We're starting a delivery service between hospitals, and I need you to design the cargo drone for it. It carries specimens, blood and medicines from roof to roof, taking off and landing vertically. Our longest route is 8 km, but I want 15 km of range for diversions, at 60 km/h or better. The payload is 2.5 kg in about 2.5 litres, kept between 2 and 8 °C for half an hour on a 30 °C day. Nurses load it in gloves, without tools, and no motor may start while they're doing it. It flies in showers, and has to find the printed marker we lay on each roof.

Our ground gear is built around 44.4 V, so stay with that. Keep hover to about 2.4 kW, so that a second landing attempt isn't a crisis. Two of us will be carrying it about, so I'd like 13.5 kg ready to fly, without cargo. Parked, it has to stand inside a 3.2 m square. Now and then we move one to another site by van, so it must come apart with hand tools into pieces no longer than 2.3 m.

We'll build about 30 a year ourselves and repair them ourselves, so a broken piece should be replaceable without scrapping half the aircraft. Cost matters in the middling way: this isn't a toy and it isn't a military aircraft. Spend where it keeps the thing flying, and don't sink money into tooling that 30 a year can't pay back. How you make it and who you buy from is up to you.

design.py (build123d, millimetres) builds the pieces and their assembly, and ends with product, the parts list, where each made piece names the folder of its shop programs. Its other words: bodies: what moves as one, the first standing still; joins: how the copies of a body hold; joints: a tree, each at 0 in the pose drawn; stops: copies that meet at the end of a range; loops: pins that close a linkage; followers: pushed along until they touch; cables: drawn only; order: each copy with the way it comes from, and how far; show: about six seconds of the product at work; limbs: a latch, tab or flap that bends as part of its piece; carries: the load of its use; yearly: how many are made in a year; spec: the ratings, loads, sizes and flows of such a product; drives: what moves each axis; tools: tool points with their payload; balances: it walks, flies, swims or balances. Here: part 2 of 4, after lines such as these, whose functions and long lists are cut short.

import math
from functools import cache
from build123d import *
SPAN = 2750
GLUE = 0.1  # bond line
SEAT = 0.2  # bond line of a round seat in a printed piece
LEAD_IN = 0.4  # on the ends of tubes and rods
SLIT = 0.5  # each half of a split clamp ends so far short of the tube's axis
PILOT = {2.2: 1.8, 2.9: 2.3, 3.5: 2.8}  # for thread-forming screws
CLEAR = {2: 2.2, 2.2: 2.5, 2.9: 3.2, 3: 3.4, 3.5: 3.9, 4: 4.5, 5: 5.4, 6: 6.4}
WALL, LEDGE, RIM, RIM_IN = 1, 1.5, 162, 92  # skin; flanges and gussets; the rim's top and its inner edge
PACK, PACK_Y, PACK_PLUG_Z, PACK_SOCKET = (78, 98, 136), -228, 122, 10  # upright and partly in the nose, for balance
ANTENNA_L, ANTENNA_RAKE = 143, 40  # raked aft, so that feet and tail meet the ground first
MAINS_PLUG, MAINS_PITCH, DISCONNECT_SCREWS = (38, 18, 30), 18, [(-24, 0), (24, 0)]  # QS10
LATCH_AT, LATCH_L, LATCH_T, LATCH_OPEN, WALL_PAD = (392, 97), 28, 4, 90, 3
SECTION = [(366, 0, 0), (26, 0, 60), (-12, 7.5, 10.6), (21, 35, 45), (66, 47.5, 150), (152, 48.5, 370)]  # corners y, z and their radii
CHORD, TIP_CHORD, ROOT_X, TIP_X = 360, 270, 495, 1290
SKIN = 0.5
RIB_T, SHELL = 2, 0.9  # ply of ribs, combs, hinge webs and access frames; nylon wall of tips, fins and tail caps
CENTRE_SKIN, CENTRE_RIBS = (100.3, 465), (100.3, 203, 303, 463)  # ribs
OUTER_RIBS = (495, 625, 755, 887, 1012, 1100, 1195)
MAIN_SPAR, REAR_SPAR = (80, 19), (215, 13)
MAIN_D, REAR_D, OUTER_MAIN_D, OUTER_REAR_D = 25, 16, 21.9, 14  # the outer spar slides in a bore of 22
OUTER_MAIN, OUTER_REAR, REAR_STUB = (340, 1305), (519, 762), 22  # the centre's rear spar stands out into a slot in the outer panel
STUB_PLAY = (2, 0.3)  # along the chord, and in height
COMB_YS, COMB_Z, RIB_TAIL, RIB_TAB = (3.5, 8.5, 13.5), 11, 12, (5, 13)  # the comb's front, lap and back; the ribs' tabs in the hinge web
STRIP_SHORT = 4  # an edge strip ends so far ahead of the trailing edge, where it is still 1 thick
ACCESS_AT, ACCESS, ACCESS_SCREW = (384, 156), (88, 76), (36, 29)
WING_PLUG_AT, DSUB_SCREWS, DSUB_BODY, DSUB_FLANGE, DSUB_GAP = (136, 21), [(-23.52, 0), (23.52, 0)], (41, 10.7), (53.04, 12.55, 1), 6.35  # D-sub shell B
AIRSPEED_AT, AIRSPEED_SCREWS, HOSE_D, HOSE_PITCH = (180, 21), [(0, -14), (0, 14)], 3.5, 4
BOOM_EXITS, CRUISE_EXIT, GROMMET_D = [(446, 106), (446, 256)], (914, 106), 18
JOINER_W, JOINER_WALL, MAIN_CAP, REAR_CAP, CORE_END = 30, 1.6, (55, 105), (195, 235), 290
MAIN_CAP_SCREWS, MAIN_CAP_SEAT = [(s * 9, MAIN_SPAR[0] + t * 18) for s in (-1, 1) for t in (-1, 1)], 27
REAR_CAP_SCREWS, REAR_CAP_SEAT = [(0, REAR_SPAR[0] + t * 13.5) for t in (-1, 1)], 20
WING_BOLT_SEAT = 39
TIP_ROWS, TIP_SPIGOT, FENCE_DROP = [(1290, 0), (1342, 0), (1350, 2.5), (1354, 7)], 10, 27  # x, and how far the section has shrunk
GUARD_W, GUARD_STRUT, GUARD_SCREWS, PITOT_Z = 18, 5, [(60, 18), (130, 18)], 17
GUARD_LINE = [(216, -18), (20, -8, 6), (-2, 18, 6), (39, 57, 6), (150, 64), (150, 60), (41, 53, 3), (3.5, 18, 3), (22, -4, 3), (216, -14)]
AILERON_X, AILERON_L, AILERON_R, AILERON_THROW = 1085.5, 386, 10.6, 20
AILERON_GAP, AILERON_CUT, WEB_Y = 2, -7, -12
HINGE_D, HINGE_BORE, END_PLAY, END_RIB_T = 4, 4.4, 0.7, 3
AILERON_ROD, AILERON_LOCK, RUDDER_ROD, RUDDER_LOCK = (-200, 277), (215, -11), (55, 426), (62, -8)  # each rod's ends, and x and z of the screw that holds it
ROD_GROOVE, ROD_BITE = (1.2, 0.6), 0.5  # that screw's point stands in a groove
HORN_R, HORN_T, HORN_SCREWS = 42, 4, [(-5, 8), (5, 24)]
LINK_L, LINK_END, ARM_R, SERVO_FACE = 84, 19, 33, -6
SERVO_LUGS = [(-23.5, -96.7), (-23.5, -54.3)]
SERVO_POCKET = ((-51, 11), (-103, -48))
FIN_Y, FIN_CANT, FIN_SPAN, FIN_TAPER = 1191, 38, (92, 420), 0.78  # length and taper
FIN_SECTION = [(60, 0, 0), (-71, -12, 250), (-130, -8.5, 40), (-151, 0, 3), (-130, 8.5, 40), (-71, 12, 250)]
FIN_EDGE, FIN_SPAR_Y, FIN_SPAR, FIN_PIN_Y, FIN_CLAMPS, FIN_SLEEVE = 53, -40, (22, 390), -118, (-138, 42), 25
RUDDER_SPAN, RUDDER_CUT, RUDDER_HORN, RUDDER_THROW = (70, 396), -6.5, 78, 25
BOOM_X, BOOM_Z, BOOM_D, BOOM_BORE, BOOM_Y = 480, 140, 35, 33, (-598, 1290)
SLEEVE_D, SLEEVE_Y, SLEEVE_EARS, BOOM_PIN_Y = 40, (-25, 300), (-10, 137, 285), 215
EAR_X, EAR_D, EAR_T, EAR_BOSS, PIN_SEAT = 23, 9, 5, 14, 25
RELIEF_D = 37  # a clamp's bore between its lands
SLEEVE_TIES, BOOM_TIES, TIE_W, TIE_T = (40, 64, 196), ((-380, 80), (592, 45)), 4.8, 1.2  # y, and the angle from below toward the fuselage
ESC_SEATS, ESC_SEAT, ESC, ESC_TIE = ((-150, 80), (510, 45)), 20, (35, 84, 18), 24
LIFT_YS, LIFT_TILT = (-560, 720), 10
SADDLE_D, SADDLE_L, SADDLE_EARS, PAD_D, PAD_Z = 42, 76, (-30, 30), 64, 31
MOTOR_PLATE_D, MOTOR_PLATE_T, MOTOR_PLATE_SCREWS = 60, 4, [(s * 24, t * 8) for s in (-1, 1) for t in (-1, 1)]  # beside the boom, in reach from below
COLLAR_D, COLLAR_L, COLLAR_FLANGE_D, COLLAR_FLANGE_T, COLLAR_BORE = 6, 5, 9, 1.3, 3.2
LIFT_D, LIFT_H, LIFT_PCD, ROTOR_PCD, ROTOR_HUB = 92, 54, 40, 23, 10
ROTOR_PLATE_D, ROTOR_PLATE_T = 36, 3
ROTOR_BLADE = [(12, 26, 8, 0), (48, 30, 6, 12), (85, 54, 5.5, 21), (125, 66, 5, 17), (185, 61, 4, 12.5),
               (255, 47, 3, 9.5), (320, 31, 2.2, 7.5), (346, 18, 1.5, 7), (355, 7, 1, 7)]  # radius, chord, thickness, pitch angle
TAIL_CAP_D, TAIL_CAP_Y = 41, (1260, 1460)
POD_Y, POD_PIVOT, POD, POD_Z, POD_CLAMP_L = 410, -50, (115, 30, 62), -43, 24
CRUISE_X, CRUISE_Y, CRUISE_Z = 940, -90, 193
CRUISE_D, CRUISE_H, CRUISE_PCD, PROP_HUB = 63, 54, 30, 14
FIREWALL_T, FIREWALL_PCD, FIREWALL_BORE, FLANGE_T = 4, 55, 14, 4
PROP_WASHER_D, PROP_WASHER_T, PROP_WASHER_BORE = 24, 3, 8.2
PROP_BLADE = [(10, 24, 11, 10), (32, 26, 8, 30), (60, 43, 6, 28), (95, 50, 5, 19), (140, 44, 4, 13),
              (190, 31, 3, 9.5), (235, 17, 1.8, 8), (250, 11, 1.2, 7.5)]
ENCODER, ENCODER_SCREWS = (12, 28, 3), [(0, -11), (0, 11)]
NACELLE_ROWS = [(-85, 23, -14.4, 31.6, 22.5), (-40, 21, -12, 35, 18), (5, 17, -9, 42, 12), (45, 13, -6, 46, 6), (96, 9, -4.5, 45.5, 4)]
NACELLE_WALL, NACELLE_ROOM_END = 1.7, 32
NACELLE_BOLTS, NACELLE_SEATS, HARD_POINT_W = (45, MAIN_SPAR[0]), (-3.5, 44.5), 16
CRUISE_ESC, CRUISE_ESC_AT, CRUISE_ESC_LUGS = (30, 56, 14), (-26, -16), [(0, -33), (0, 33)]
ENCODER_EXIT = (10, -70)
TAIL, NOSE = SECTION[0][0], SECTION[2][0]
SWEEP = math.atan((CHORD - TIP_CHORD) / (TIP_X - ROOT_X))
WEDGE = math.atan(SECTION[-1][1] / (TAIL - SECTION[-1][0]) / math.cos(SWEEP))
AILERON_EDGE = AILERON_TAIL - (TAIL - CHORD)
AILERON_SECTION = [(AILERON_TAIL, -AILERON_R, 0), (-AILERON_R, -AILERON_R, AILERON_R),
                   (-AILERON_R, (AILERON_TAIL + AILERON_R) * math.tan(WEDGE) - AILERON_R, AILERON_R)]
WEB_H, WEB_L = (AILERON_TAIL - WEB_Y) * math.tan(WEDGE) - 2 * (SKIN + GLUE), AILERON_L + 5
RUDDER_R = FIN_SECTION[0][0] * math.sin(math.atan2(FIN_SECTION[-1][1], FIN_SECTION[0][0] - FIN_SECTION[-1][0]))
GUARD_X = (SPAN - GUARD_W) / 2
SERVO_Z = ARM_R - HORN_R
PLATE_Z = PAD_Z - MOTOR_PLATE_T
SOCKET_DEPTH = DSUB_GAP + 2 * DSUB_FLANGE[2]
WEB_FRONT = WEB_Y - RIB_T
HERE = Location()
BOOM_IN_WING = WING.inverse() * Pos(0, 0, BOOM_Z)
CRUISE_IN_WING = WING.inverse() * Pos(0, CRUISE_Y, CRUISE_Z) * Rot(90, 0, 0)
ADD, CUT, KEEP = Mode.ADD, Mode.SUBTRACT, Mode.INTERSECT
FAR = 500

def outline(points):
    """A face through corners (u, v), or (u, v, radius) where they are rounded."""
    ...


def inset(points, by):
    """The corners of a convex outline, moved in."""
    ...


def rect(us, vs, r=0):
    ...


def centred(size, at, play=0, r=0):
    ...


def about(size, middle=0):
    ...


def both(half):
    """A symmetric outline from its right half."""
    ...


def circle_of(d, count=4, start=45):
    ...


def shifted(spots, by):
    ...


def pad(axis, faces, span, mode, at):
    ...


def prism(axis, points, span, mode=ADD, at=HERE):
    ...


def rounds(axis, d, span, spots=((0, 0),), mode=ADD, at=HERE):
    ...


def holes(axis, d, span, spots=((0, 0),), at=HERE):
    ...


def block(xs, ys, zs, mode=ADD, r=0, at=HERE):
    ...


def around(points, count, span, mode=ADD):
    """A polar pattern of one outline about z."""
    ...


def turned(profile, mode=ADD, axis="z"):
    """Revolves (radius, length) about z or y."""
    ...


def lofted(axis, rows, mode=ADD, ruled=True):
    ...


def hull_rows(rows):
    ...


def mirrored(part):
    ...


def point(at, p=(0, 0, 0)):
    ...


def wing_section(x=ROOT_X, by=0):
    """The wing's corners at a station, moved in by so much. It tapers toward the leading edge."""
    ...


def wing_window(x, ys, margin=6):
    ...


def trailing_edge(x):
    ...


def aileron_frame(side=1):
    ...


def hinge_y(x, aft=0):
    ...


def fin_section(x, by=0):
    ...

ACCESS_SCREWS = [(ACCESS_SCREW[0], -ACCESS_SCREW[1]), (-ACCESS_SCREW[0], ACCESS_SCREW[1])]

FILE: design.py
def rib(x, end, bores, windows):
    """Flat, in its own x and y: the section at its outer face, less the skin and the glue, with a slot for the comb."""
    prism("z", wing_section(x, SKIN + GLUE), (0, RIB_T))
    block((end, FAR), (-1, 60), (0, RIB_T), CUT)
    block((NOSE, COMB_YS[1]), (COMB_Z - GLUE, COMB_Z + RIB_T + GLUE), (0, RIB_T), CUT)
    for at, d in bores:
        holes("z", d + 2 * GLUE, (0, RIB_T), [at])
    pad("z", [outline(wing_window(x, ys, 5)) for ys in windows], (0, RIB_T), CUT, HERE)


def make_centre_rib():
    with BuildPart() as part:
        rib(ROOT_X, CHORD - RIB_TAIL, [(MAIN_SPAR, MAIN_D), (REAR_SPAR, REAR_D)], [(18, 60), (99, 200), (231, 288)])
    return part.part


def stub_slot(by=0):
    height = REAR_D + STUB_PLAY[1] + 2 * by
    return centred((REAR_D + STUB_PLAY[0] + 2 * by, height), REAR_SPAR, r=height / 2)


ROOT_OPENINGS = [centred(DSUB_BODY, WING_PLUG_AT, 0.6), centred((16, 14), AIRSPEED_AT, r=2)]


def make_root_rib():
    """Carries the wing's plug, and on the left the airspeed sensor."""
    x = ROOT_X + RIB_T
    end = trailing_edge(x) - RIB_TAIL
    with BuildPart() as part:
        rib(x, end, [(MAIN_SPAR, OUTER_MAIN_D)], [(18, 62), (232, end - 58)])
        pad("z", [outline(opening) for opening in (*ROOT_OPENINGS, stub_slot(0.3))], (0, RIB_T), CUT, HERE)
        holes("z", CLEAR[2.9], (0, RIB_T), shifted(DSUB_SCREWS, WING_PLUG_AT))
        holes("z", CLEAR[2.2], (0, RIB_T), shifted(AIRSPEED_SCREWS, AIRSPEED_AT))
    return part.part


def make_outer_rib(k):
    if k == 0:
        return make_root_rib()
    x, beside_aileron = OUTER_RIBS[k] + RIB_T, OUTER_RIBS[k] > AILERON_X - AILERON_L / 2
    bores, end, windows = [(MAIN_SPAR, OUTER_MAIN_D)], trailing_edge(x) - RIB_TAIL, [(18, 62), (98, 200)]
    if beside_aileron:
        end = hinge_y(x, WEB_FRONT) - GLUE
        windows = [windows[0], (98, end - 8)]
    elif x < OUTER_REAR[1]:
        bores, windows = bores + [(REAR_SPAR, OUTER_REAR_D)], windows + [(229, end - 58)]
    else:
        bores = bores + [((hinge_y(x), AILERON_R), 8)]  # takes the hinge bush
    with BuildPart() as part:
        rib(x, end, bores, windows)
        if beside_aileron:
            block((end - 1, end + RIB_T), RIB_TAB, (0, RIB_T))
    return part.part


@cache
def make_right_root_fitting():
    """Behind the root rib. Its slot takes the rear spar's stub in height only, so the panel finds its place on the main spar alone."""
    x, floor = ROOT_X + RIB_T + GLUE, ROOT_X + REAR_STUB + 0.5
    with BuildPart() as part:
        prism("x", wing_window(x, (106, 230), 2.5), (x, x + 2))
        prism("x", stub_slot(2), (x, OUTER_REAR[0]))
        rounds("x", OUTER_REAR_D + 4, (OUTER_REAR[0], OUTER_REAR[0] + 16), [REAR_SPAR])
        for d, spots in ((2.9, shifted(DSUB_SCREWS, WING_PLUG_AT)), (2.2, shifted(AIRSPEED_SCREWS, AIRSPEED_AT))):
            rounds("x", 2.5 * d, (x, x + 7), spots)
            holes("x", PILOT[d], (x, x + 7), spots)
        pad("x", [outline(opening) for opening in ROOT_OPENINGS], (x, x + 7), CUT, HERE)
        prism("x", stub_slot(), (x, floor), CUT)
        lofted("x", [(x, stub_slot(1)), (x + 1, stub_slot())], CUT)
        holes("x", OUTER_REAR_D + 2 * SEAT, (OUTER_REAR[0], SPAN), [REAR_SPAR])
    return part.part


def make_left_root_fitting():
    return mirrored(make_right_root_fitting())


def comb(xs, stations):
    """A strip inside the leading edge, half-lapped into each rib."""
    front, lap, back = COMB_YS
    with BuildPart() as part:
        block(xs, (front, back), (0, RIB_T))
        pad("z", [outline(rect((x - GLUE, x + width + GLUE), (lap - GLUE, back + 1))) for x, width in stations], (0, RIB_T), CUT, HERE)
    return part.part


def make_centre_comb():
    return comb(CENTRE_SKIN, [(x, RIB_T) for x in CENTRE_RIBS])


def make_outer_comb():
    return comb((ROOT_X, OUTER_RIBS[-1] + 12), [*((x, RIB_T) for x in OUTER_RIBS), (CRUISE_X - HARD_POINT_W / 2, HARD_POINT_W)])


def edge_section():
    """The wedge between the two sides of a skin, from y = 0 at the trailing edge and z = 0 on the underside."""
    under = SKIN + GLUE
    over = lambda y: (TAIL - CHORD - y) * SECTION[-1][1] / (TAIL - SECTION[-1][0]) - under / math.cos(WEDGE)
    return [(0.3 - RIB_TAIL, under), (-STRIP_SHORT, under), (-STRIP_SHORT, over(-STRIP_SHORT)), (0.3 - RIB_TAIL, over(0.3 - RIB_TAIL))]


def make_edge_strip(xs):
    """Both edges of a skin are glued to it, which closes the torsion box."""
    with BuildPart() as strip:
        prism("x", edge_section(), xs)
    return strip.part


def make_access_frame():
    """A doubler inside the skin, between the last two centre ribs; its cover gives onto the back of the wing socket."""
    (w, l), zs = ACCESS, (SKIN + GLUE, SKIN + GLUE + RIB_T)
    with BuildPart() as part:
        block(about(w + 12), about(l + 12), zs, r=6)
        block(about(CENTRE_RIBS[3] - CENTRE_RIBS[2] - RIB_T - 2 * GLUE), about(16), zs)
        prism("z", both([(w / 2 - 23, 4 - l / 2), (w / 2 - 4, 23 - l / 2), (w / 2 - 4, l / 2 - 23), (w / 2 - 23, l / 2 - 4)]), zs, CUT)
        holes("z", CLEAR[2], zs, [(s * x, y) for s in (-1, 1) for x, y in ACCESS_SCREWS])
    return part.part


def make_access_cover():
    with BuildPart() as part:
        block(about(ACCESS[0]), about(ACCESS[1]), about(SKIN), r=4)
        holes("z", CLEAR[2], about(SKIN), ACCESS_SCREWS)
    return part.part


@cache
def joiner():
    """The wing's section over a boom, as an I-beam with two spar sleeves. It is split into a core, two caps and a fairing."""
    xs = about(JOINER_W)
    with BuildPart() as part:
        prism("x", wing_section(), xs)
        for s in (-1, 1):
            prism("x", wing_section(by=JOINER_WALL), (s * 0.8, s * JOINER_W), CUT)
        for at, d in ((MAIN_SPAR, MAIN_D), (REAR_SPAR, REAR_D)):
            rounds("x", d + 5, xs, [at])
        rounds("z", 9, (1, 50), MAIN_CAP_SCREWS + REAR_CAP_SCREWS)
        rounds("z", 11, (1, 50), [(0, MAIN_SPAR[0])])
        block(xs, about(2 * JOINER_WALL, CORE_END), (1, 50))
        prism("x", wing_section(), xs, KEEP)
        block(xs, (CHORD, FAR), (-1, 10), CUT)
        for ys in ((16, 50), (169, 192), (241, 282)):
            prism("x", wing_window(ROOT_X, ys, 4), xs, CUT)
        prism("x", centred(DSUB_FLANGE, WING_PLUG_AT, 4, 3), about(JOINER_W - 2 * SOCKET_DEPTH))  # the wing socket's seat
        prism("x", centred(DSUB_BODY, WING_PLUG_AT, 1), xs, CUT)
        holes("x", PILOT[2.9], xs, shifted(DSUB_SCREWS, WING_PLUG_AT))
        for at, d in ((MAIN_SPAR, MAIN_D), (REAR_SPAR, REAR_D)):
            holes("x", d, xs, [at])
    return part.part


def cap_room(ys, spar, gap):
    return rect((ys[0] + gap / 2, ys[1] - gap / 2), (spar[1] + gap, 60))


def half_ring(d, ys, up, at=HERE):
    r = d / 2
    pad("y", (Face(Wire.make_circle(r)) & outline(rect((-r - 1, r + 1), sorted((up * SLIT, up * (r + 1)))))).faces(), ys, ADD, at)


def half_clamp(d, ys, ears, up, at=HERE):
    """Half of a split clamp on a boom, above (up = 1) or below its axis. The upper half takes the threads."""
    spots = [(s * EAR_X, y) for s in (-1, 1) for y in ears]
    r, rise = d / 2, EAR_BOSS if up > 0 else EAR_T
    half_ring(d, ys, up, at)
    pad("z", [outline(rect(about(2 * EAR_X + EAR_D), about(EAR_D, y), EAR_D / 2)) for y in ears], (up * SLIT, up * (SLIT + rise)), ADD, at)
    holes("z", PILOT[3.5] if up > 0 else CLEAR[3.5], (0, up * (SLIT + rise - (up > 0))), spots, at)
    if up < 0:
        holes("z", 7.2, (-r, -SLIT - rise), spots, at)


def boom_seat(at=HERE):
    holes("y", BOOM_D, (-FAR, FAR), at=at)


def relieve(lands, width, at=HERE):
    """Opens a clamp's bore between the lands on which it bears."""
    for start, end in zip(sorted(lands), sorted(lands)[1:]):
        holes("y", RELIEF_D, (start + width / 2, end - width / 2), at=at)


def pinned_seat(y=0):
    """The seat of a cap, with a boss for a screw that enters the boom and stops it turning."""
    rounds("z", EAR_D, (-PIN_SEAT, -10), [(0, y)])
    boom_seat()
    holes("z", PILOT[3.5], (-PIN_SEAT, 0), [(0, y)])


def make_joiner_core():
    floor = BOOM_IN_WING.inverse()
    under = [(point(floor, (0, y, 0.5)).Y, point(floor, (0, y, 0.5)).Z) for y in (26, CORE_END - 1)]
    r = SLEEVE_D / 2
    with BuildPart() as core:
        add(joiner())
        prism("x", cap_room(MAIN_CAP, MAIN_SPAR, -SLIT), about(JOINER_W), CUT)
        prism("x", cap_room(REAR_CAP, REAR_SPAR, -SLIT), about(JOINER_W), CUT)
        block(about(JOINER_W), (CORE_END, FAR), (-1, 60), CUT)
        half_clamp(SLEEVE_D, SLEEVE_Y, SLEEVE_EARS, 1, BOOM_IN_WING)
        for y in (MAIN_SPAR[0], SLEEVE_EARS[1], REAR_SPAR[0]):
            half_ring(SLEEVE_D + 2, about(EAR_D + 6, y), 1, BOOM_IN_WING)
        prism("x", [(SLEEVE_Y[0] + 8, r - 3), (under[1][0], r - 3), under[1], under[0]], about(4), at=BOOM_IN_WING)  # pylon
        for y in (MAIN_SPAR[0], SLEEVE_EARS[1], REAR_SPAR[0], CORE_END - 8):
            block(about(22), about(12 if y == MAIN_SPAR[0] else 4, y), (-28, 0.5), r=2)
        for y in SLEEVE_TIES:
            block(about(6), about(TIE_W + 1, y), (r, r + 3.5), CUT, at=BOOM_IN_WING)
        boom_seat(BOOM_IN_WING)
        relieve((*SLEEVE_EARS, MAIN_SPAR[0], REAR_SPAR[0]), 24, BOOM_IN_WING)
        holes("z", PILOT[3.5], (6, MAIN_SPAR[1]), MAIN_CAP_SCREWS)
        holes("z", PILOT[3.5], (2, REAR_SPAR[1]), REAR_CAP_SCREWS)
        holes("z", 5, (-4, MAIN_SPAR[1]), [(0, MAIN_SPAR[0])])
    return core.part


def make_main_spar_cap():
    with BuildPart() as cap:
        add(joiner())
        prism("x", cap_room(MAIN_CAP, MAIN_SPAR, SLIT), about(JOINER_W), KEEP)
        holes("z", CLEAR[3.5], (0, 60), MAIN_CAP_SCREWS)
        holes("z", 7, (MAIN_CAP_SEAT, 60), MAIN_CAP_SCREWS)
        holes("z", CLEAR[4], (0, 60), [(0, MAIN_SPAR[0])])
        holes("z", 7.8, (WING_BOLT_SEAT, 60), [(0, MAIN_SPAR[0])])
    return cap.part


def make_rear_spar_cap():
    with BuildPart() as cap:
        add(joiner())
        prism("x", cap_room(REAR_CAP, REAR_SPAR, SLIT), about(JOINER_W), KEEP)
        holes("z", CLEAR[3.5], (0, 60), REAR_CAP_SCREWS)
        holes("z", 7, (REAR_CAP_SEAT, 60), REAR_CAP_SCREWS)
    return cap.part


def make_joiner_fairing():
    with BuildPart() as fairing:
        add(joiner())
        block(about(JOINER_W), (CORE_END + GLUE, FAR), (-1, 60), KEEP)
    return fairing.part


def make_boom_cap():
    with BuildPart() as cap:
        half_clamp(SLEEVE_D, SLEEVE_Y, SLEEVE_EARS, -1)
        pinned_seat(BOOM_PIN_Y)
        relieve((*SLEEVE_EARS, BOOM_PIN_Y), 30)
    return cap.part


def behind_edge(xs):
    prism("z", [(xs[0], trailing_edge(xs[0])), (xs[1], trailing_edge(xs[1])), (xs[1], FAR), (xs[0], FAR)], (-60, 60), CUT)


@cache
def make_right_outer_skin():
    with BuildPart() as skin:
        lofted("x", [(x, wing_section(x)) for x in (ROOT_X, TIP_X)])
        lofted("x", [(x, wing_section(x, SKIN)) for x in (ROOT_X - 1, TIP_X + 1)], CUT)
        behind_edge((ROOT_X - 1, TIP_X + 1))
        block((-AILERON_L / 2 - AILERON_GAP, FAR), (AILERON_CUT, FAR), (-20, 20), CUT, at=aileron_frame())
        block(*SERVO_POCKET, (-20, 0), CUT, 3, aileron_frame())
        holes("z", GROMMET_D, (-1, 1), [CRUISE_EXIT])
        holes("z", 5, (-1, 60), [(CRUISE_X, y) for y in NACELLE_BOLTS])
    return skin.part


def make_left_outer_skin():
    return mirrored(make_right_outer_skin())


def make_hard_point():
    """A thick rib that takes the nacelle's bolts."""
    x, xs = CRUISE_X + HARD_POINT_W / 2, about(HARD_POINT_W)
    bolts = [(0, y) for y in NACELLE_BOLTS]
    with BuildPart() as part:
        prism("x", wing_section(x, SKIN + GLUE), xs)
        for s in (-1, 1):
            prism("x", wing_section(x, 2.2), (s * 0.8, s * HARD_POINT_W), CUT)
        rounds("x", OUTER_MAIN_D + 4, xs, [MAIN_SPAR])
        rounds("z", 10, (1, 50), bolts)
        prism("x", wing_section(x, SKIN + GLUE), xs, KEEP)
        end = hinge_y(x, WEB_FRONT) - GLUE
        block(xs, (end, FAR), (0, 60), CUT)
        block(xs, (NOSE, COMB_YS[1]), (COMB_Z - SEAT, COMB_Z + RIB_T + SEAT), CUT)
        prism("x", wing_window(x, (98, end - 8)), xs, CUT)
        holes("x", OUTER_MAIN_D + 2 * SEAT, xs, [MAIN_SPAR])
        holes("z", CLEAR[4], (0, 60), bolts)
    return part.part


def make_hinge_web():
    """Its slots take the tabs of the last three ribs, which meet it at the wing's sweep."""
    along = lambda x: (x + RIB_T / 2 - AILERON_X - (WEB_Y - RIB_T / 2) * math.sin(SWEEP)) / math.cos(SWEEP)
    width, zs = RIB_T / math.cos(SWEEP) + RIB_T * math.tan(SWEEP) + 2 * GLUE, (RIB_TAB[0] - SKIN - 2 * GLUE, RIB_TAB[1] - SKIN)
    with BuildPart() as web:
        block(about(WEB_L), (0, WEB_H), (0, RIB_T))
        pad("z", [outline(rect(about(width, along(x)), zs)) for x in OUTER_RIBS[4:]], (0, RIB_T), CUT, HERE)
    return web.part


def make_hinge_bush():
    """Sits in the last long rib; its bore and outer face follow the swept hinge."""
    x = OUTER_RIBS[3] + RIB_T
    hinge = Pos(-x, -hinge_y(x), -AILERON_R) * aileron_frame()
    with BuildPart() as bush:
        rounds("x", 7.8, (-RIB_T, 0))
        rounds("x", 14, (0, 8))
        block((-AILERON_L / 2 - END_PLAY, 0), (-20, 20), (-20, 20), CUT, at=hinge)
        holes("x", HINGE_D + 2 * SEAT, (-FAR, 0), at=hinge)
    return bush.part


def servo_pocket(at, top):
    """A walled pocket for a servo that lies flat, with a pad above each lug."""
    xs, ys = SERVO_POCKET
    block(xs, ys, (-20, SERVO_Z + 8), CUT, 2, at)
    for x, y in SERVO_LUGS:
        block(about(13, x), (ys[0] - 1, y + 3.4) if y < -LINK_L else (y - 3.4, ys[1] + 1), (SERVO_Z + 1, top), at=at)
    holes("z", PILOT[2.2], (SERVO_Z, top), SERVO_LUGS, at)


@cache
def make_right_servo_tray():
    (x0, x1), (y0, y1) = SERVO_POCKET
    z, ribs = SKIN + GLUE, (OUTER_RIBS[4] + RIB_T + GLUE, OUTER_RIBS[5] - GLUE)
    with BuildPart() as tray:
        block(ribs, (96, 166), (z, 2))
        for x in (ribs[0] + 0.6, ribs[1] - 0.6):
            block(about(1.2, x), (96, 166), (z, 6))
        block((x0 - 1.2, x1 + 1.2), (y0 - 1.2, y1 + 1.2), (z - AILERON_R, SERVO_Z + 9.2), r=3, at=aileron_frame())
        servo_pocket(aileron_frame(), 1.5)
        block((x0 - 2, x0 + 1), (y1 - 16, y1 - 4), (SERVO_Z + 2, SERVO_Z + 8), CUT, at=aileron_frame())  # passes the lead's plug
    return tray.part


def make_left_servo_tray():
    return mirrored(make_right_servo_tray())


def make_aileron_skin():
    with BuildPart() as skin:
        prism("x", AILERON_SECTION, about(AILERON_L))
        prism("x", inset(AILERON_SECTION, SKIN), about(AILERON_L), CUT)
        block(about(AILERON_L), (AILERON_EDGE, FAR), (-20, 20), CUT)
        holes("z", CLEAR[2.2], (-20, 0), HORN_SCREWS)
    return skin.part


def aileron_rib(width):
    prism("x", inset(AILERON_SECTION, SKIN + GLUE), about(width))
    block(about(width), (AILERON_EDGE - RIB_TAIL, FAR), (-20, 20), CUT)
    holes("x", HINGE_BORE, about(width))


def make_aileron_end_rib():
    with BuildPart() as part:
        aileron_rib(END_RIB_T)
    return part.part


def make_aileron_horn_rib():
    with BuildPart() as part:
        aileron_rib(16)
        holes("x", 11, about(16), [(16, -1.8)])
        prism("x", [(31, -8, 1), (62, -8, 1), (62, -5.6, 1), (31, 1.4, 1)], about(16), CUT)
        for s in (-1, 1):  # narrow behind the horn
            block(sorted((s * 2, s * 8)), (31, FAR), (-20, 20), CUT)
        holes("z", PILOT[2.2], (-AILERON_R, -1), HORN_SCREWS)
    return part.part


def horn_blade(root, at=HERE):
    prism("x", [(1, root), (-5, -HORN_R - 4.5, 4), (5, -HORN_R - 4.5, 4), (22, root)], about(HORN_T), at=at)
    holes("x", CLEAR[2], about(HORN_T), [(0, -HORN_R)], at)


def rod_lock(lock, at=HERE):
    """A boss for the screw that holds a hinge rod."""
    rounds("z", 6, (lock[1], 0), [(lock[0], 0)], at=at)
    holes("z", PILOT[2.2], (lock[1], 0), [(lock[0], 0)], at)


def make_aileron_horn():
    with BuildPart() as horn:
        block(about(17), (1, 30), (-AILERON_R - 2, -AILERON_R), r=3)
        horn_blade(-AILERON_R - 1)
        holes("z", CLEAR[2.2], (-AILERON_R - 2, 0), HORN_SCREWS)
    return horn.part


@cache
def make_right_wing_tip():
    """Hollow, with a spigot into the skin, a fence below and two posts for the guard."""
    fence, end = TIP_ROWS[1][0], TIP_ROWS[-1][0]
    start, rod = TIP_X - TIP_SPIGOT, aileron_frame()
    with BuildPart() as tip:
        lofted("x", [(x, wing_section(TIP_X, by)) for x, by in TIP_ROWS])
        lofted("x", [(x, wing_section(TIP_X, by + SHELL)) for x, by in ((TIP_X + 1.2, 0), (fence - 0.3, 0), (end - 4.6, 2.5), (end - 1.2, 6.6))], CUT)
        with BuildPart():
            prism("x", wing_section(TIP_X, SKIN + GLUE), (start, TIP_X))
            prism("x", wing_section(TIP_X, 1.9), (start, TIP_X), CUT)
            block((start, TIP_X), (hinge_y(TIP_X, WEB_FRONT), FAR), (0, 60), CUT)
        with BuildPart():  # fills the corner beside the aileron
            prism("x", AILERON_SECTION, (AILERON_L / 2 + END_PLAY, AILERON_L / 2 + 20), at=rod)
            block((TIP_X + 0.5, SPAN), (0, FAR), (-1, 60), CUT)
            block((0, SPAN), (0, FAR), (-1, 0), CUT)
            block((0, FAR), (-FAR, AILERON_CUT + 0.5), (-20, 20), CUT, at=rod)
        rounds("x", 9, (AILERON_L / 2 + 1, AILERON_L / 2 + 30), at=rod)
        rod_lock(AILERON_LOCK, rod)
        rounds("x", OUTER_MAIN_D + 3, (TIP_X, OUTER_MAIN[1] + 1), [MAIN_SPAR])
        prism("x", [(25, 0.5), (TIP_CHORD + 1, 0.5), (TIP_CHORD + 1, -FENCE_DROP), (25, -1)], (fence - 2.5, fence - 0.5))
        block((end - 4.5, end - 1), (50, 140), (11, 22.5))  # spreads the posts' load
        rounds("x", 10, (end - 4.5, GUARD_X - GUARD_STRUT / 2), GUARD_SCREWS)
        block((start, end), (TIP_CHORD, FAR), (-60, 60), CUT)
        holes("x", OUTER_MAIN_D + 2 * SEAT, (start, OUTER_MAIN[1] + 2), [MAIN_SPAR])
        for ys in ((16, 62), (98, 158)):
            prism("x", wing_window(TIP_X, ys), (TIP_X - 1, TIP_X + 2), CUT)
        holes("x", PILOT[2.9], (end - 1.5, GUARD_X), GUARD_SCREWS)
        holes("x", HINGE_D + 2 * SEAT, (0, FAR), at=rod)
        holes("x", HOSE_PITCH + HOSE_D + 1, (end - 6, end), [(42, PITOT_Z)])  # probe hoses and powder outlet
    return tip.part


def make_left_wing_tip():
    return mirrored(make_right_wing_tip())


def make_tip_guard():
    with BuildPart() as guard:
        prism("x", GUARD_LINE, about(GUARD_W))
        for (y, _), span in zip(GUARD_SCREWS, ((-7, 55), (-10.5, 60))):
            block(about(GUARD_STRUT), about(14, y), span)
        prism("x", [(GUARD_SCREWS[1][0], -11), (GUARD_SCREWS[1][0], 7), (212, -15)], about(3))  # stiffens the skid
        rounds("y", 10, (-1, 14), [(0, PITOT_Z)])
        holes("y", 6 + 2 * SEAT, (-5, 15), [(0, PITOT_Z)])
        holes("x", CLEAR[2.9], about(GUARD_STRUT), GUARD_SCREWS)
    return guard.part

# ---------------------------------------------------------------- cruise drives
@cache
def make_right_nacelle():
    """Forks over the leading edge. x = 0 on the motor's axis."""
    bolts, (y, z) = [(0, y) for y in NACELLE_BOLTS], CRUISE_ESC_AT
    wall = NACELLE_WALL
    rows = hull_rows([(at, half - wall, z0 + wall, z1 - wall, r - wall) for at, half, z0, z1, r in NACELLE_ROWS])
    wing = lambda by: [(x, wing_section(CRUISE_X + x, -by)) for x in (-30, 30)]
    with BuildPart() as room:  # leaves an even wall, also against the wing
        lofted("y", rows, ruled=False)
        prism("y", rows[0][1], (CRUISE_Y, rows[0][0]))
        block(about(FAR), (NACELLE_ROOM_END, FAR), (-20, 60), CUT)
        lofted("x", wing(GLUE + wall), CUT)
    with BuildPart() as nacelle:
        lofted("y", hull_rows(NACELLE_ROWS), ruled=False)
        rounds("z", CRUISE_D, (-FIREWALL_T - FLANGE_T, -FIREWALL_T), at=CRUISE_IN_WING)
        block(about(10), about(CRUISE_ESC[1] + 18, y), (z, 0), r=4)
        add(room.part, mode=CUT)
        lofted("x", wing(GLUE), CUT)
        holes("z", CLEAR[3], (-FIREWALL_T - FLANGE_T, 0), circle_of(FIREWALL_PCD), CRUISE_IN_WING)
        holes("z", CLEAR[4], (-20, 60), bolts)
        holes("z", 9.5, (-20, NACELLE_SEATS[0]), bolts)
        holes("z", 12, (NACELLE_SEATS[1], 60), bolts)
        holes("z", PILOT[2.2], (z, z + 6), shifted(CRUISE_ESC_LUGS, (0, y)))
        holes("z", 7, (-20, 0), [ENCODER_EXIT])
    return nacelle.part


def make_left_nacelle():
    return mirrored(make_right_nacelle())


def make_firewall():
    with BuildPart() as plate:
        rounds("z", CRUISE_D, (0, FIREWALL_T))
        holes("z", FIREWALL_BORE, (0, FIREWALL_T))
        holes("z", CLEAR[4], (0, FIREWALL_T), circle_of(CRUISE_PCD))
        holes("z", 3, (0, FIREWALL_T), circle_of(FIREWALL_PCD))  # M3
        holes("z", 2, (0, FIREWALL_T), ENCODER_SCREWS)  # M2
        holes("z", 9, (0, FIREWALL_T), circle_of(32, 2, 0))  # cooling air
    return plate.part


def make_propeller_washer():
    with BuildPart() as washer:
        r = PROP_WASHER_D / 2
        turned([(PROP_WASHER_BORE / 2, 0), (r, 0), (r, 1), (r - 2, PROP_WASHER_T), (PROP_WASHER_BORE / 2, PROP_WASHER_T)])
    return washer.part


# ---------------------------------------------------------------- booms
def make_motor_saddle():
    """The motor's plate lies in a recess, and is screwed to it from below through four collars."""
    with BuildPart() as saddle:
        half_clamp(SADDLE_D, about(SADDLE_L), SADDLE_EARS, 1)
        lofted("z", [(8, rect(about(38), about(44), 12)), (PAD_Z - 4, rect(about(PAD_D), about(PAD_D), PAD_D / 2 - 1)), (PAD_Z - 0.5, rect(about(PAD_D), about(PAD_D), PAD_D / 2 - 1))])
        boom_seat()
        block(about(30), about(44), (0, PAD_Z), CUT, 9)
        holes("z", MOTOR_PLATE_D + 2 * SEAT, (PLATE_Z, PAD_Z))
        holes("z", 8.6, (PLATE_Z - 3, PLATE_Z), circle_of(LIFT_PCD))
        holes("z", COLLAR_D + SEAT, (0, PLATE_Z), MOTOR_PLATE_SCREWS)
        holes("z", COLLAR_FLANGE_D + 2 * SEAT, (0, PLATE_Z - COLLAR_L), MOTOR_PLATE_SCREWS)
    return saddle.part


def make_motor_plate():
    """The motor's screws clamp metal only, and the plate spreads the motor's heat."""
    with BuildPart() as plate:
        rounds("z", MOTOR_PLATE_D, (0, MOTOR_PLATE_T))
        holes("z", 26, (0, MOTOR_PLATE_T))
        holes("z", 10, (0, MOTOR_PLATE_T), circle_of(43, 2, 90))
        holes("z", CLEAR[4], (0, MOTOR_PLATE_T), circle_of(LIFT_PCD))
        holes("z", 3, (0, MOTOR_PLATE_T), MOTOR_PLATE_SCREWS)  # M3
    return plate.part


def make_motor_collar():
    """Takes its screw's preload past the nylon."""
    with BuildPart() as collar:
        top = COLLAR_L + COLLAR_FLANGE_T
        turned([(COLLAR_BORE / 2, 0), (COLLAR_D / 2 - 0.3, 0), (COLLAR_D / 2, 0.3), (COLLAR_D / 2, COLLAR_L), (COLLAR_FLANGE_D / 2, COLLAR_L), (COLLAR_FLANGE_D / 2, top), (COLLAR_BORE / 2, top)])
    return collar.part


def make_saddle_cap():
    with BuildPart() as cap:
        half_clamp(SADDLE_D, about(SADDLE_L), SADDLE_EARS, -1)
        pinned_seat()
        relieve((*SADDLE_EARS, 0), 14)
    return cap.part


def make_rotor_plate():
    with BuildPart() as plate:
        rounds("z", ROTOR_PLATE_D, (0, ROTOR_PLATE_T))
        holes("z", 10, (0, ROTOR_PLATE_T))
        holes("z", CLEAR[3], (0, ROTOR_PLATE_T), circle_of(ROTOR_PCD))
    return plate.part


def make_boom_nose():
    r, spigot = BOOM_D / 2 + 0.5, BOOM_BORE / 2 - SEAT
    with BuildPart() as plug:
        turned([(0, -r), (r, -r, r - 0.5), (r, 0), (spigot, 0), (spigot, 15), (spigot - 0.6, 16), (spigot - 1.4, 16), (spigot - 1.4, 1.4 - r, spigot - 2), (0, 1.4 - r)], axis="y")
    return plug.part


def make_tail_cap():
    r, seat = TAIL_CAP_D / 2, BOOM_D / 2 + SEAT
    lap, length = BOOM_Y[1] - TAIL_CAP_Y[0], TAIL_CAP_Y[1] - TAIL_CAP_Y[0]
    with BuildPart() as cap:
        turned([(seat + 0.6, 0), (r, 0), (r, length, r - 2), (0, length), (0, length - SHELL), (r - SHELL, length - SHELL, r - 2 - SHELL), (r - SHELL, lap + 4),
                (BOOM_BORE / 2 - 1, lap + 1), (BOOM_BORE / 2 - 1, lap), (seat, lap), (seat, 1)], axis="y")
    return cap.part


def make_controller_seat():
    with BuildPart() as seat:
        block(about(24), about(ESC[1] - 10), (10, ESC_SEAT), r=3)
        block(about(14), about(ESC[1] - 20), (10, ESC_SEAT), CUT, 3)
        boom_seat()
    return seat.part


FIN_CLAMP = Rot(0, 90, 0)  # the fin's clamp is split across the fin


@cache
def make_right_fin_root():
    """Clamps on the outer side of the boom and holds the servo, the fin's spar and the hinge rod."""
    end, servo = FIN_SPAN[0], Pos(RUDDER_HORN, 0, 0)
    (x0, x1), (y0, y1) = SERVO_POCKET
    with BuildPart() as root:
        prism("x", fin_section(end, WALL), (12, end - 1.2))
        rounds("y", BOOM_D + 4.4, about(FAR), mode=CUT)
        block((0, end), (FIN_EDGE - 15, FAR), (-20, 20), CUT)
        block((RUDDER_SPAN[0] - END_PLAY - 1.2, end), (RUDDER_CUT - 1.2, FAR), (-20, 20), CUT)
        block((RUDDER_ROD[0] - 1.2, end), (RUDDER_CUT - 1.2, HINGE_D), (-20, 20), CUT)
        block((x0 - 1.2, x1 + 1.2), (y0 - 1.2, y1 + 1.2), (-20, 2.5), CUT, 3, servo)
        rounds("x", 13, (0, end), [(FIN_SPAR_Y, 0)], CUT)
        rounds("x", 7, (end - 12, end), [(FIN_PIN_Y, 0)], CUT)
    room = root.part
    with BuildPart() as root:
        prism("x", fin_section(end), (12, end))
        block((0, end), (FIN_EDGE, FAR), (-5, 5), CUT)
        block((RUDDER_SPAN[0] - END_PLAY, end), (RUDDER_CUT, FAR), (-20, 20), CUT)
        half_clamp(BOOM_D + 4, (FIN_CLAMPS[0] - 14, FIN_CLAMPS[1] + 14), FIN_CLAMPS, 1, FIN_CLAMP)
        add(room, mode=CUT)
        boom_seat()
        relieve((*FIN_CLAMPS, FIN_SPAR_Y), 24)
        servo_pocket(servo, 2.5)
        holes("x", 10 + 2 * SEAT, (FIN_SPAR[0], end), [(FIN_SPAR_Y, 0)])
        holes("x", 3 + 2 * SEAT, (end - 10, end), [(FIN_PIN_Y, 0)])
        rod_lock(RUDDER_LOCK)
        holes("x", HINGE_D + 2 * SEAT, (RUDDER_ROD[0], end))
        holes("x", 6, (end - 2, end), [(-22, 0), (-75, 6.5), (-130, 0)])  # powder outlets
    return root.part


def make_left_fin_root():
    return mirrored(make_right_fin_root())


def make_fin_clamp():
    with BuildPart() as cap:
        half_clamp(BOOM_D + 6, about(14), (0,), -1)
        pinned_seat()
    return cap.part


def make_fin():
    root, tip = FIN_SPAN
    with BuildPart() as fin:
        lofted("x", [(x, fin_section(x, SHELL)) for x in (root + 1.2, tip - 5)])
        block((0, FAR), (RUDDER_CUT - SHELL, FAR), (-20, 20), CUT)
        for xs in ((0, root + 2 * FIN_SLEEVE), about(FIN_SLEEVE, sum(FIN_SPAN) / 2), (FIN_SPAR[1] - FIN_SLEEVE, FIN_SPAR[1] + 1)):  # three sleeves on the spar
            rounds("x", 12.2, xs, [(FIN_SPAR_Y, 0)], CUT)
        block((0, FIN_SPAR[1]), about(SHELL, FIN_SPAR_Y), (-20, 20), CUT)
        rounds("x", 7, (0, root + 12), [(FIN_PIN_Y, 0)], CUT)
    room = fin.part
    with BuildPart() as fin:
        lofted("x", [(root, fin_section(root)), (tip - 4, fin_section(tip - 4)), (tip, fin_section(tip, 2.4))])
        block((0, FAR), (FIN_EDGE, FAR), (-5, 5), CUT)
        block((0, RUDDER_SPAN[1] + END_PLAY), (RUDDER_CUT, FAR), (-20, 20), CUT)
        add(room, mode=CUT)
        holes("x", 10 + 2 * SEAT, (0, FIN_SPAR[1] + 2), [(FIN_SPAR_Y, 0)])
        holes("x", 3 + 2 * SEAT, (0, root + 10.5), [(FIN_PIN_Y, 0)])
        holes("x", HINGE_D + 2 * SEAT, (0, FAR))
        holes("x", 10, (0, root + 2), [(-22, 0), (-65, 0), (-95, 0)])  # powder outlets
    return fin.part


@cache
def make_right_ruddervator():
    root, tip = RUDDER_SPAN
    tail, r = FIN_SECTION[0][0], RUDDER_R
    rise = (tail + r) * math.tan(math.asin(r / tail))
    section = [(tail, 0, 0), (-r, -rise, r), (-r, rise, r)]
    with BuildPart() as rudder:
        prism("x", section, RUDDER_SPAN)
        prism("x", inset(section, SHELL), (root + 12, tip - 8), CUT)
        block(RUDDER_SPAN, (FIN_EDGE, FAR), (-5, 5), CUT)
        horn_blade(-2, Pos(RUDDER_HORN, 0, 0))
        holes("x", HINGE_BORE, RUDDER_SPAN)
        holes("x", 5, RUDDER_SPAN, [(10, 0)])  # powder outlet
    return rudder.part


def make_left_ruddervator():
    return mirrored(make_right_ruddervator())


POD_FINGERS, POD_CAMERA_FINGERS = (-6.3, 0, 6.3), (-3.15, 3.15)  # action-camera mount: 3 mm fingers, M5


def make_camera_clamp():
    """z points down, toward the camera."""
    with BuildPart() as clamp:
        half_clamp(BOOM_D + 6, about(POD_CLAMP_L), (0,), 1)
        block(about(15.6), about(15), (10, -POD_PIVOT - 9))
        for x in POD_FINGERS:
            prism("x", both([(7.5, 30), (7.5, 7.5 - POD_PIVOT, 7.5)]), about(3, x))
        boom_seat()
        holes("x", CLEAR[5], about(20), [(0, -POD_PIVOT)])
    return clamp.part


def make_camera_clamp_cap():
    with BuildPart() as cap:
        half_clamp(BOOM_D + 6, about(POD_CLAMP_L), (0,), -1)
        boom_seat()
    return cap.part


# ---------------------------------------------------------------- bought parts, to their outside sizes
HEADS = {("ISO4762", 2): (3.8, 2), ("ISO4762", 3): (5.5, 3), ("ISO4762", 4): (7, 4), ("ISO7380", 3): (5.7, 1.65), ("ISO7380", 4): (7.6, 2.2), ("ISO7380", 6): (10.5, 3.3),
         ("TAPPING", 2.2): (4.2, 1.83), ("TAPPING", 2.9): (5.5, 2.41), ("TAPPING", 3.5): (6.6, 2.9)}
NUTS = {2: (4, 1.6, 2.2), 3: (5.5, 2.4, 4), 4: (7, 3.2, 5), 5: (8, 4.7, 6.2), 8: (13, 6.8, 9.2)}  # across flats, hexagon, overall


def hexagon(flats):
    return circle_of(flats / math.cos(math.pi / 6), 6, 0)


def make_screw(kind, d, length):
    r, h = HEADS[kind, d][0] / 2, HEADS[kind, d][1]
    tip = [(0.1 * d, -length), (d / 2, 0.8 * d - length)] if kind == "TAPPING" else [(0.38 * d, -length), (d / 2, 0.12 * d - length)]
    crown = {"ISO4762": [(r, 0.9 * h), (0.9 * r, h)], "ISO7380": [(r, 0.15 * h), (0.9 * r, 0.4 * h), (0.41 * r, h)], "TAPPING": [(r, 0.57 * h), (0.66 * r, h)]}[kind]
    with BuildPart() as screw:
        turned([(0, -length), *tip, (d / 2, 0), (r, 0), *crown, (0, h)])
        prism("z", hexagon(d * (0.75 if kind == "ISO4762" else 0.6)), (0.45 * h, h), CUT)
    return screw.part


def make_nut(d, lock=True):
    flats, body, height = NUTS[d]
    with BuildPart() as nut:
        prism("z", hexagon(flats), (0, body))
        if lock:
            turned([(0, body), (0.47 * flats, body), (0.4 * flats, height), (0, height)])
        holes("z", d, (0, height))
    return nut.part


def make_ring(outside, bore, span):
    """An insert, a washer, a pin or a threaded rod."""
    with BuildPart() as ring:
        rounds("z", outside, span)
        if bore:
            holes("z", bore, span)
    return ring.part


def make_hinge_rod(ends, lock):
    groove = about(ROD_GROOVE[0], lock[0])
    with BuildPart() as rod:
        add(make_spar(HINGE_D, 0, ends))
        holes("z", HINGE_D, groove)
        rounds("z", HINGE_D - 2 * ROD_GROOVE[1], groove)
    return rod.part


def make_spar(outside, bore, span, bolts=()):
    """Carbon tube or rod with a lead-in at each end, and a hole across it for each bolt."""
    with BuildPart() as spar:
        rounds("z", outside, span)
        chamfer(spar.edges().filter_by(GeomType.CIRCLE), LEAD_IN)
        if bore:
            holes("z", bore, span)
        if bolts:
            holes("y", 4.2, about(2 * outside), [(0, z) for z in bolts])
    return spar.part


def make_boom(side):
    fin = Pos(0, FIN_Y, 0) * Rot(0, -side * FIN_CANT, 0)
    with BuildPart() as boom:
        rounds("y", BOOM_D, BOOM_Y)
        chamfer(boom.edges().filter_by(GeomType.CIRCLE), LEAD_IN)
        holes("y", BOOM_BORE, BOOM_Y)
        holes("z", 3.6, (-BOOM_D, 0), [(0, BOOM_PIN_Y)])
        holes("x", 3.6, (0, -side * BOOM_D), [(y, 0) for y in FIN_CLAMPS], fin)
        holes("z", 3.6, (-BOOM_D, 0), [(0, y) for y in LIFT_YS], Rot(0, -side * LIFT_TILT, 0))
    return boom.part


def make_lift_motor_base():
    r = LIFT_D / 2
    with BuildPart() as base:
        turned([(12, 0), (31, 0), (r, 2), (r, 12), (r - 2, 12), (r - 2, 4), (25, 4), (25, 7.5), (15, 7.5), (15, 42), (12, 42), (12, 36), (11, 36), (11, 8), (12, 8)])
        pad("z", [Rot(0, 0, 22.5 + 45 * k) * outline([(33, -8, 2), (r + 2, -12), (r + 2, 12), (33, 8, 2)]) for k in range(8)], (3, 8), CUT, HERE)
        block(about(14), (30, r), (2, 11))
        holes("z", 4, (0, 7.5), circle_of(LIFT_PCD))
    return base.part


def make_stator(bore, outside, span, teeth):
    """A toothed core with a coil on each tooth."""
    r, pitch = outside / 2, math.tan(math.pi / teeth)
    yoke = bore / 2 + 5
    with BuildPart() as stator:
        rounds("z", 2 * yoke + 2, (span[0] + 3, span[1] - 3))
        around([(yoke, -0.8 * pitch * yoke), (r - 2, -0.86 * pitch * (r - 2)), (r - 2, 0.86 * pitch * (r - 2)), (yoke, 0.8 * pitch * yoke)], teeth, span)
        around(rect((r - 2, r - 0.6), about(1.5 * pitch * r)), teeth, (span[0] + 3, span[1] - 3))
        holes("z", bore, span)
    return stator.part


def make_motor_bearing(bore, outside, width):
    a, b = bore / 2 + 0.02, outside / 2
    with BuildPart() as bearing:
        turned([(a, 0), (a + 1.5, 0), (a + 1.5, 0.4), (b - 1.5, 0.4), (b - 1.5, 0), (b, 0), (b, width), (b - 1.5, width), (b - 1.5, width - 0.4), (a + 1.5, width - 0.4), (a + 1.5, width), (a, width)])
    return bearing.part


def make_lift_motor_bell():
    r = LIFT_D / 2
    with BuildPart() as bell:
        turned([(0, 0.8), (7.5, 0.8), (7.5, 1.95), (6, 1.95), (6, 42.05), (7.5, 42.05), (7.5, 44), (18, 44), (18, 47), (r - 2, 46), (r - 2, 12.6), (r, 12.6),
                (r, 48), (r - 2, 50), (19, 50), (19, LIFT_H), (5, LIFT_H), (5, LIFT_H + 4), (0, LIFT_H + 4)])
        around(rect((r - 5.2, r - 2), about(7.4)), 28, (16, 40))  # magnets
        around([(23, -5, 2), (40, -11, 2), (40, 11, 2), (23, 5, 2)], 8, (44, 51), CUT)
        around(rect((36, r + 1), about(14)), 8, (45, 47.5), CUT)
        holes("z", 3, (LIFT_H - 9, LIFT_H), circle_of(ROTOR_PCD))
    return bell.part


def make_cruise_motor_base():
    with BuildPart() as base:
        turned([(8, 0), (25, 0), (25, 1), (30, 1.5), (30, 7.5), (10, 7.5), (10, 40), (8, 40), (8, 35), (7.3, 35), (7.3, 7), (8, 7)])
        pad("z", [Rot(0, 0, a) * outline([(14, -3, 1), (26, -8, 1), (26, 8, 1), (14, 3, 1)]) for a in (0, 90, 180)], (0, 8), CUT, HERE)
        block(about(14), (-CRUISE_D / 2 - 6, -22), (1.5, 7.5))
        holes("z", 4, (0, 7.5), circle_of(CRUISE_PCD))
    return base.part


def make_cruise_motor_bell():
    r = CRUISE_D / 2
    with BuildPart() as bell:
        turned([(0, 0.8), (5.2, 0.8), (5.2, 1.95), (4, 1.95), (4, 40.05), (5.2, 40.05), (5.2, 44), (r - 2, 44), (r - 2, 8.2), (r, 8.2), (r, 46), (r - 3, 49),
                (13, 49), (13, CRUISE_H), (4, CRUISE_H), (4, 83), (3.2, 84), (0, 84)])
        around(rect((r - 4.8, r - 2), about(9.5)), 14, (14, 40))  # magnets
        around([(17, -2, 1), (r + 1, -4.6), (r + 1, 3), (17, 2, 1)], 16, (43, 50), CUT)
    return bell.part


def blades(stations, height, hand):
    """Two twisted blades that pull toward +z when they turn about it (hand = 1) or against it."""
    shape = [(1, 0.06), (0.7, 0.5), (0.35, 0.8), (0.1, 0.55), (0, 0), (0.1, -0.25), (0.35, -0.2), (0.7, -0.08), (1, -0.06)]
    sections = []
    for r, chord, thick, pitch in stations:
        cos, sin = math.cos(math.radians(pitch)), math.sin(math.radians(pitch))
        spots = [Vector(r, hand * (u * cos - v * sin), height + u * sin + v * cos) for u, v in (((0.42 - a) * chord, (b - 0.3) * thick) for a, b in shape)]
        sections.append(Wire([Edge.make_spline(spots, parameters=list(range(len(spots)))), Edge.make_line(spots[-1], spots[0])]))
    blade = Solid.make_loft(sections)
    add([blade, blade.rotate(Axis.Z, 180)])


def make_lift_rotor(hand):
    with BuildPart() as rotor:
        rounds("z", 42, (0, ROTOR_HUB))
        blades(ROTOR_BLADE, ROTOR_HUB / 2, hand)
        holes("z", 10.1, (0, ROTOR_HUB))
        holes("z", 3.2, (0, ROTOR_HUB), circle_of(ROTOR_PCD))
    return rotor.part


def make_cruise_propeller():
    with BuildPart() as propeller:
        rounds("z", 38, (0, PROP_HUB))
        blades(PROP_BLADE, PROP_HUB / 2, 1)
        holes("z", 8.1, (0, PROP_HUB))
    return propeller.part


def finned(size, fins):
    w, l, h = size
    block(about(w), about(l), (0, h), r=2)
    pad("y", [outline(rect(about(w / fins - 1.6, (k - (fins - 2) / 2) * (w - 1.6) / fins), (h - 4, h))) for k in range(fins - 1)], about(l), CUT, HERE)


def make_lift_controller():
    with BuildPart() as unit:
        finned(ESC, 8)
    return unit.part


def make_cruise_controller():
    with BuildPart() as unit:
        finned(CRUISE_ESC, 7)
        block(about(9), about(CRUISE_ESC[1] + 18), (0, 1.5), r=4)
        holes("z", CLEAR[2.2], (0, 2), CRUISE_ESC_LUGS)
    return unit.part


def make_encoder():
    """Its chip looks through the firewall at the magnet on the shaft's end."""
    with BuildPart() as unit:
        block(about(ENCODER[0]), about(ENCODER[1]), (-ENCODER[2], 0), r=3)
        block(about(5), about(5), (0, 1))
        holes("z", CLEAR[2], (-ENCODER[2], 0), ENCODER_SCREWS)
    return unit.part


def make_inline_connector(size):
    """A plug in its socket, with the latch between them."""
    w, l, h = size
    with BuildPart() as pair:
        prism("y", rect(about(w), (0, h), h / 3), about(l))
        block(about(w / 3), (l / 6, l / 6 + 1), (h - 0.6, h), CUT)
    return pair.part


def make_tie(r, top, lean):
    """A cable tie round a tube of radius r and what lies on it, up to top."""
    a = math.radians(lean)
    loop = both([(r * math.tan(math.pi / 4 + a / 2), -r, r), ((r - top * math.sin(a)) / math.cos(a), top, 1)])
    with BuildPart() as tie:
        prism("y", inset(loop, -TIE_T), about(TIE_W))
        block(about(7), about(TIE_W + 2.4), (-r - 6, -r - 0.4))
        prism("y", loop, about(TIE_W + 3), CUT)
    return tie.part


def make_servo_case():
    """Shaft along z, from the face at z = 0; the long side toward +x."""
    with BuildPart() as case:
        block((-9, 26), about(15), (-35, 0), r=1.5)
        block((-15.7, 32.7), about(2), (-24, -11))
        holes("y", CLEAR[2.2], about(2), [(y + LINK_L, x - SERVO_FACE) for x, y in SERVO_LUGS])
        holes("z", 6.05, (-3, 0))
        holes("z", 12.1, (-8.05, -2.95))
    return case.part


def make_servo_output():
    with BuildPart() as output:
        turned([(0, -8), (6, -8), (6, -3), (3, -3), (3, 6), (1.5, 6), (1.5, -0.5), (0, -0.5)])
    return output.part


def make_servo_arm():
    with BuildPart() as arm:
        prism("z", [(-5.5, -5.8, 5), (ARM_R + 3.8, -3.4, 3.3), (ARM_R + 3.8, 3.4, 3.3), (-5.5, 5.8, 5)], about(HORN_T))
        rounds("z", 10, (-5, 0))
        holes("z", 6, (-5, 0))  # 25-tooth spline
        holes("z", 3.2, (0, 2))
        holes("z", CLEAR[2], about(HORN_T), [(ARM_R, 0)])
    return arm.part


def make_link_ball():
    with BuildPart() as ball:
        turned([(1.05, 0), (3.2, 0), (3.2, 1.2), (2.5, 1.2), (2.5, 5.8), (3.2, 5.8), (3.2, 7), (1.05, 7)])
    return ball.part


def make_link_socket():
    with BuildPart() as socket:
        rounds("z", 9, (1.3, 5.7))
        rounds("x", 4.2, (3, LINK_END), [(0, 3.5)])
        holes("z", 5.06, (0, 7))
        holes("x", 2, (7, LINK_END), [(0, 3.5)])
    return socket.part


def make_grommet():
    with BuildPart() as grommet:
        r = GROMMET_D / 2
        turned([(r - 1, -1.2), (r + 2, -1.2), (r + 2, 0), (r, 0), (r, SKIN), (r + 1, SKIN), (r + 1, SKIN + 1), (r - 1, SKIN + 1)])
    return grommet.part


def dsub_nose(by):
    """Shell B's keyed outline, 38.38 x 7.9, grown by so much."""
    return inset(both([(18, -3.95, 2.4), (19.4, 3.95, 2.4)]), -by)


def dsub_back():
    """Flange on z = 0, and insulator behind it."""
    prism("z", centred(DSUB_FLANGE, (0, 0), r=1), (0, DSUB_FLANGE[2]))
    prism("z", centred(DSUB_BODY, (0, 0), r=2), (-12, 0))
    holes("z", CLEAR[2.9], (0, DSUB_FLANGE[2]), DSUB_SCREWS)


def make_wing_socket():
    with BuildPart() as socket:
        dsub_back()
        prism("z", dsub_nose(0), (DSUB_FLANGE[2], DSUB_FLANGE[2] + DSUB_GAP - 0.2))
    return socket.part


def make_wing_plug():
    shell = (DSUB_FLANGE[2], DSUB_FLANGE[2] + DSUB_GAP - 0.5)
    with BuildPart() as plug:
        dsub_back()
        prism("z", dsub_nose(0.6), shell)
        prism("z", dsub_nose(-PLUG_GRIP), shell, CUT)
    return plug.part


def make_airspeed_sensor():
    """Its two barbs point through the root rib."""
    with BuildPart() as unit:
        block(about(20), about(20), (0, 11), r=2)
        block(about(8), about(34), (0, 1.5), r=3)
        rounds("z", 2.6, (-8, 0), [(2, t * HOSE_PITCH / 2) for t in (-1, 1)])
        holes("z", CLEAR[2.2], (0, 2), AIRSPEED_SCREWS)
    return unit.part


def make_pitot():
    """An open nose for the total pressure, four side ports for the static one, and a stub for each hose."""
    with BuildPart() as probe:
        turned([(0, -80), (1, -80), (1, -90), (2, -90), (3, -86), (3, -10), (4.5, -10), (4.5, -2), (3, -2), (3, 18), (0, 18)], axis="y")
        rounds("y", 1.8, (17, 25), [(0, t * HOSE_PITCH / 2) for t in (-1, 1)])
        holes("x", 1, about(7), [(-60, 0)])
        holes("z", 1, about(7), [(0, -56)])
    return probe.part


def make_pod_camera():
    """Hangs from its pivot at the origin."""
    w, depth, h = POD
    with BuildPart() as camera:
        prism("y", rect(about(w), about(h, POD_Z), h / 2 - 3), about(depth))
        fillet(camera.edges().filter_by(Plane.XZ), 7)
        for x in POD_CAMERA_FINGERS:
            prism("x", both([(7.5, POD_Z), (7.5, 7.5, 7.5)]), about(3, x))
        holes("x", CLEAR[5], about(20))
        lenses = [(-35, POD_Z - 2), (-4, POD_Z - 2)]
        rounds("y", 22, (-depth / 2 - 2, 0), lenses)
        holes("y", 16, (-depth / 2 - 2, -depth / 2 - 0.5), lenses)
        for x in (-20, 12):
            block(about(10, x), about(8), (POD_Z - h / 2 - 2, POD_Z), r=3)
    return camera.part


def make_thumb_screw():
    with BuildPart() as screw:
        turned([(0, -24), (2.5, -24), (2.5, 0), (5.5, 0), (7.5, 58), (7.5, 70), (0, 70)])
        prism("y", both([(7, 56), (15, 66, 2), (15, 75, 2)]), about(8))
    return screw.part


def make_antenna():
    """Its coupling nut stands on z = 0; the blade hangs toward -y."""
    with BuildPart() as antenna:
        turned([(3.15, 0), (5.5, 0), (5.5, 5), (10, 8), (10, 22), (9, 24), (9, 48), (10.5, 50), (10.5, 58), (0, 58), (0, 7), (3.15, 7)])
        prism("x", [(-ANTENNA_L, 56.5, 1), (16, 56.5, 13), (16, 85.5, 13), (-ANTENNA_L, 85.5, 1)], about(12))
    return antenna.part


def make_antenna_jack():  # SMA bulkhead, 1/4-36 thread
    with BuildPart() as jack:
        block(about(9), (-4.5, 12), (-WALL_PAD - 7, -WALL_PAD))
        rounds("z", 6.3, (-WALL_PAD, 8.5))
    return jack.part


def make_panel_nut(d, flats):
    with BuildPart() as nut:
        prism("z", hexagon(flats), (0, 2.5))
        holes("z", d, (0, 2.5))
    return nut.part


def make_status_lamp():
    with BuildPart() as lamp:
        turned([(0, -14), (4, -14), (4, 0), (7, 0), (7, 3), (5.5, 3), (5.5, 16, 5), (0, 16)])
    return lamp.part


PLUG_SEAT = [(-17, -7, 0), (13, -7, 0), (17, -3, 0), (17, 3, 0), (13, 7, 0), (-17, 7, 0)]  # QS10, keyed by its bevels
PLUG_GRIP = 0.02


def make_disconnect_socket():
    with BuildPart() as socket:
        block(about(MAINS_PLUG[0]), about(MAINS_PLUG[1]), (-20, 0))
        block(about(MAINS_PLUG[0] + 17), about(MAINS_PLUG[1] + 4), (0, 2), r=3)
        holes("z", CLEAR[2.2], (0, 2), DISCONNECT_SCREWS)
        prism("z", PLUG_SEAT, (-12, 2), CUT)
    return socket.part


def make_disconnect_key():
    with BuildPart() as key:
        prism("z", inset(PLUG_SEAT, -PLUG_GRIP), (-11.5, 2))
        prism("x", both([(MAINS_PLUG[1] / 2, 2), (MAINS_PLUG[1] / 2, 15, 4)]), about(MAINS_PLUG[0]))
    return key.part


def make_battery():
    """Six pouch cells of 12 x 90 x 120 under their board, with the socket outside the case."""
    back, at = PACK[1] / 2, Pos(0, 0, PACK_PLUG_Z)
    with BuildPart() as pack:
        prism("y", rect(about(PACK[0]), (0, PACK[2]), 3), about(PACK[1]))
        prism("y", centred(MAINS_PLUG, (0, 0), 2, 2), (back, back + PACK_SOCKET), at=at)
        prism("y", PLUG_SEAT, (back, back + PACK_SOCKET), CUT, at)
    return pack.part


def make_battery_plug():
    with BuildPart() as plug:
        prism("y", inset(PLUG_SEAT, -PLUG_GRIP), (0.5 - PACK_SOCKET, 0))
        prism("y", centred(MAINS_PLUG, (0, 0), r=2), (0, MAINS_PLUG[2]))
    return plug.part
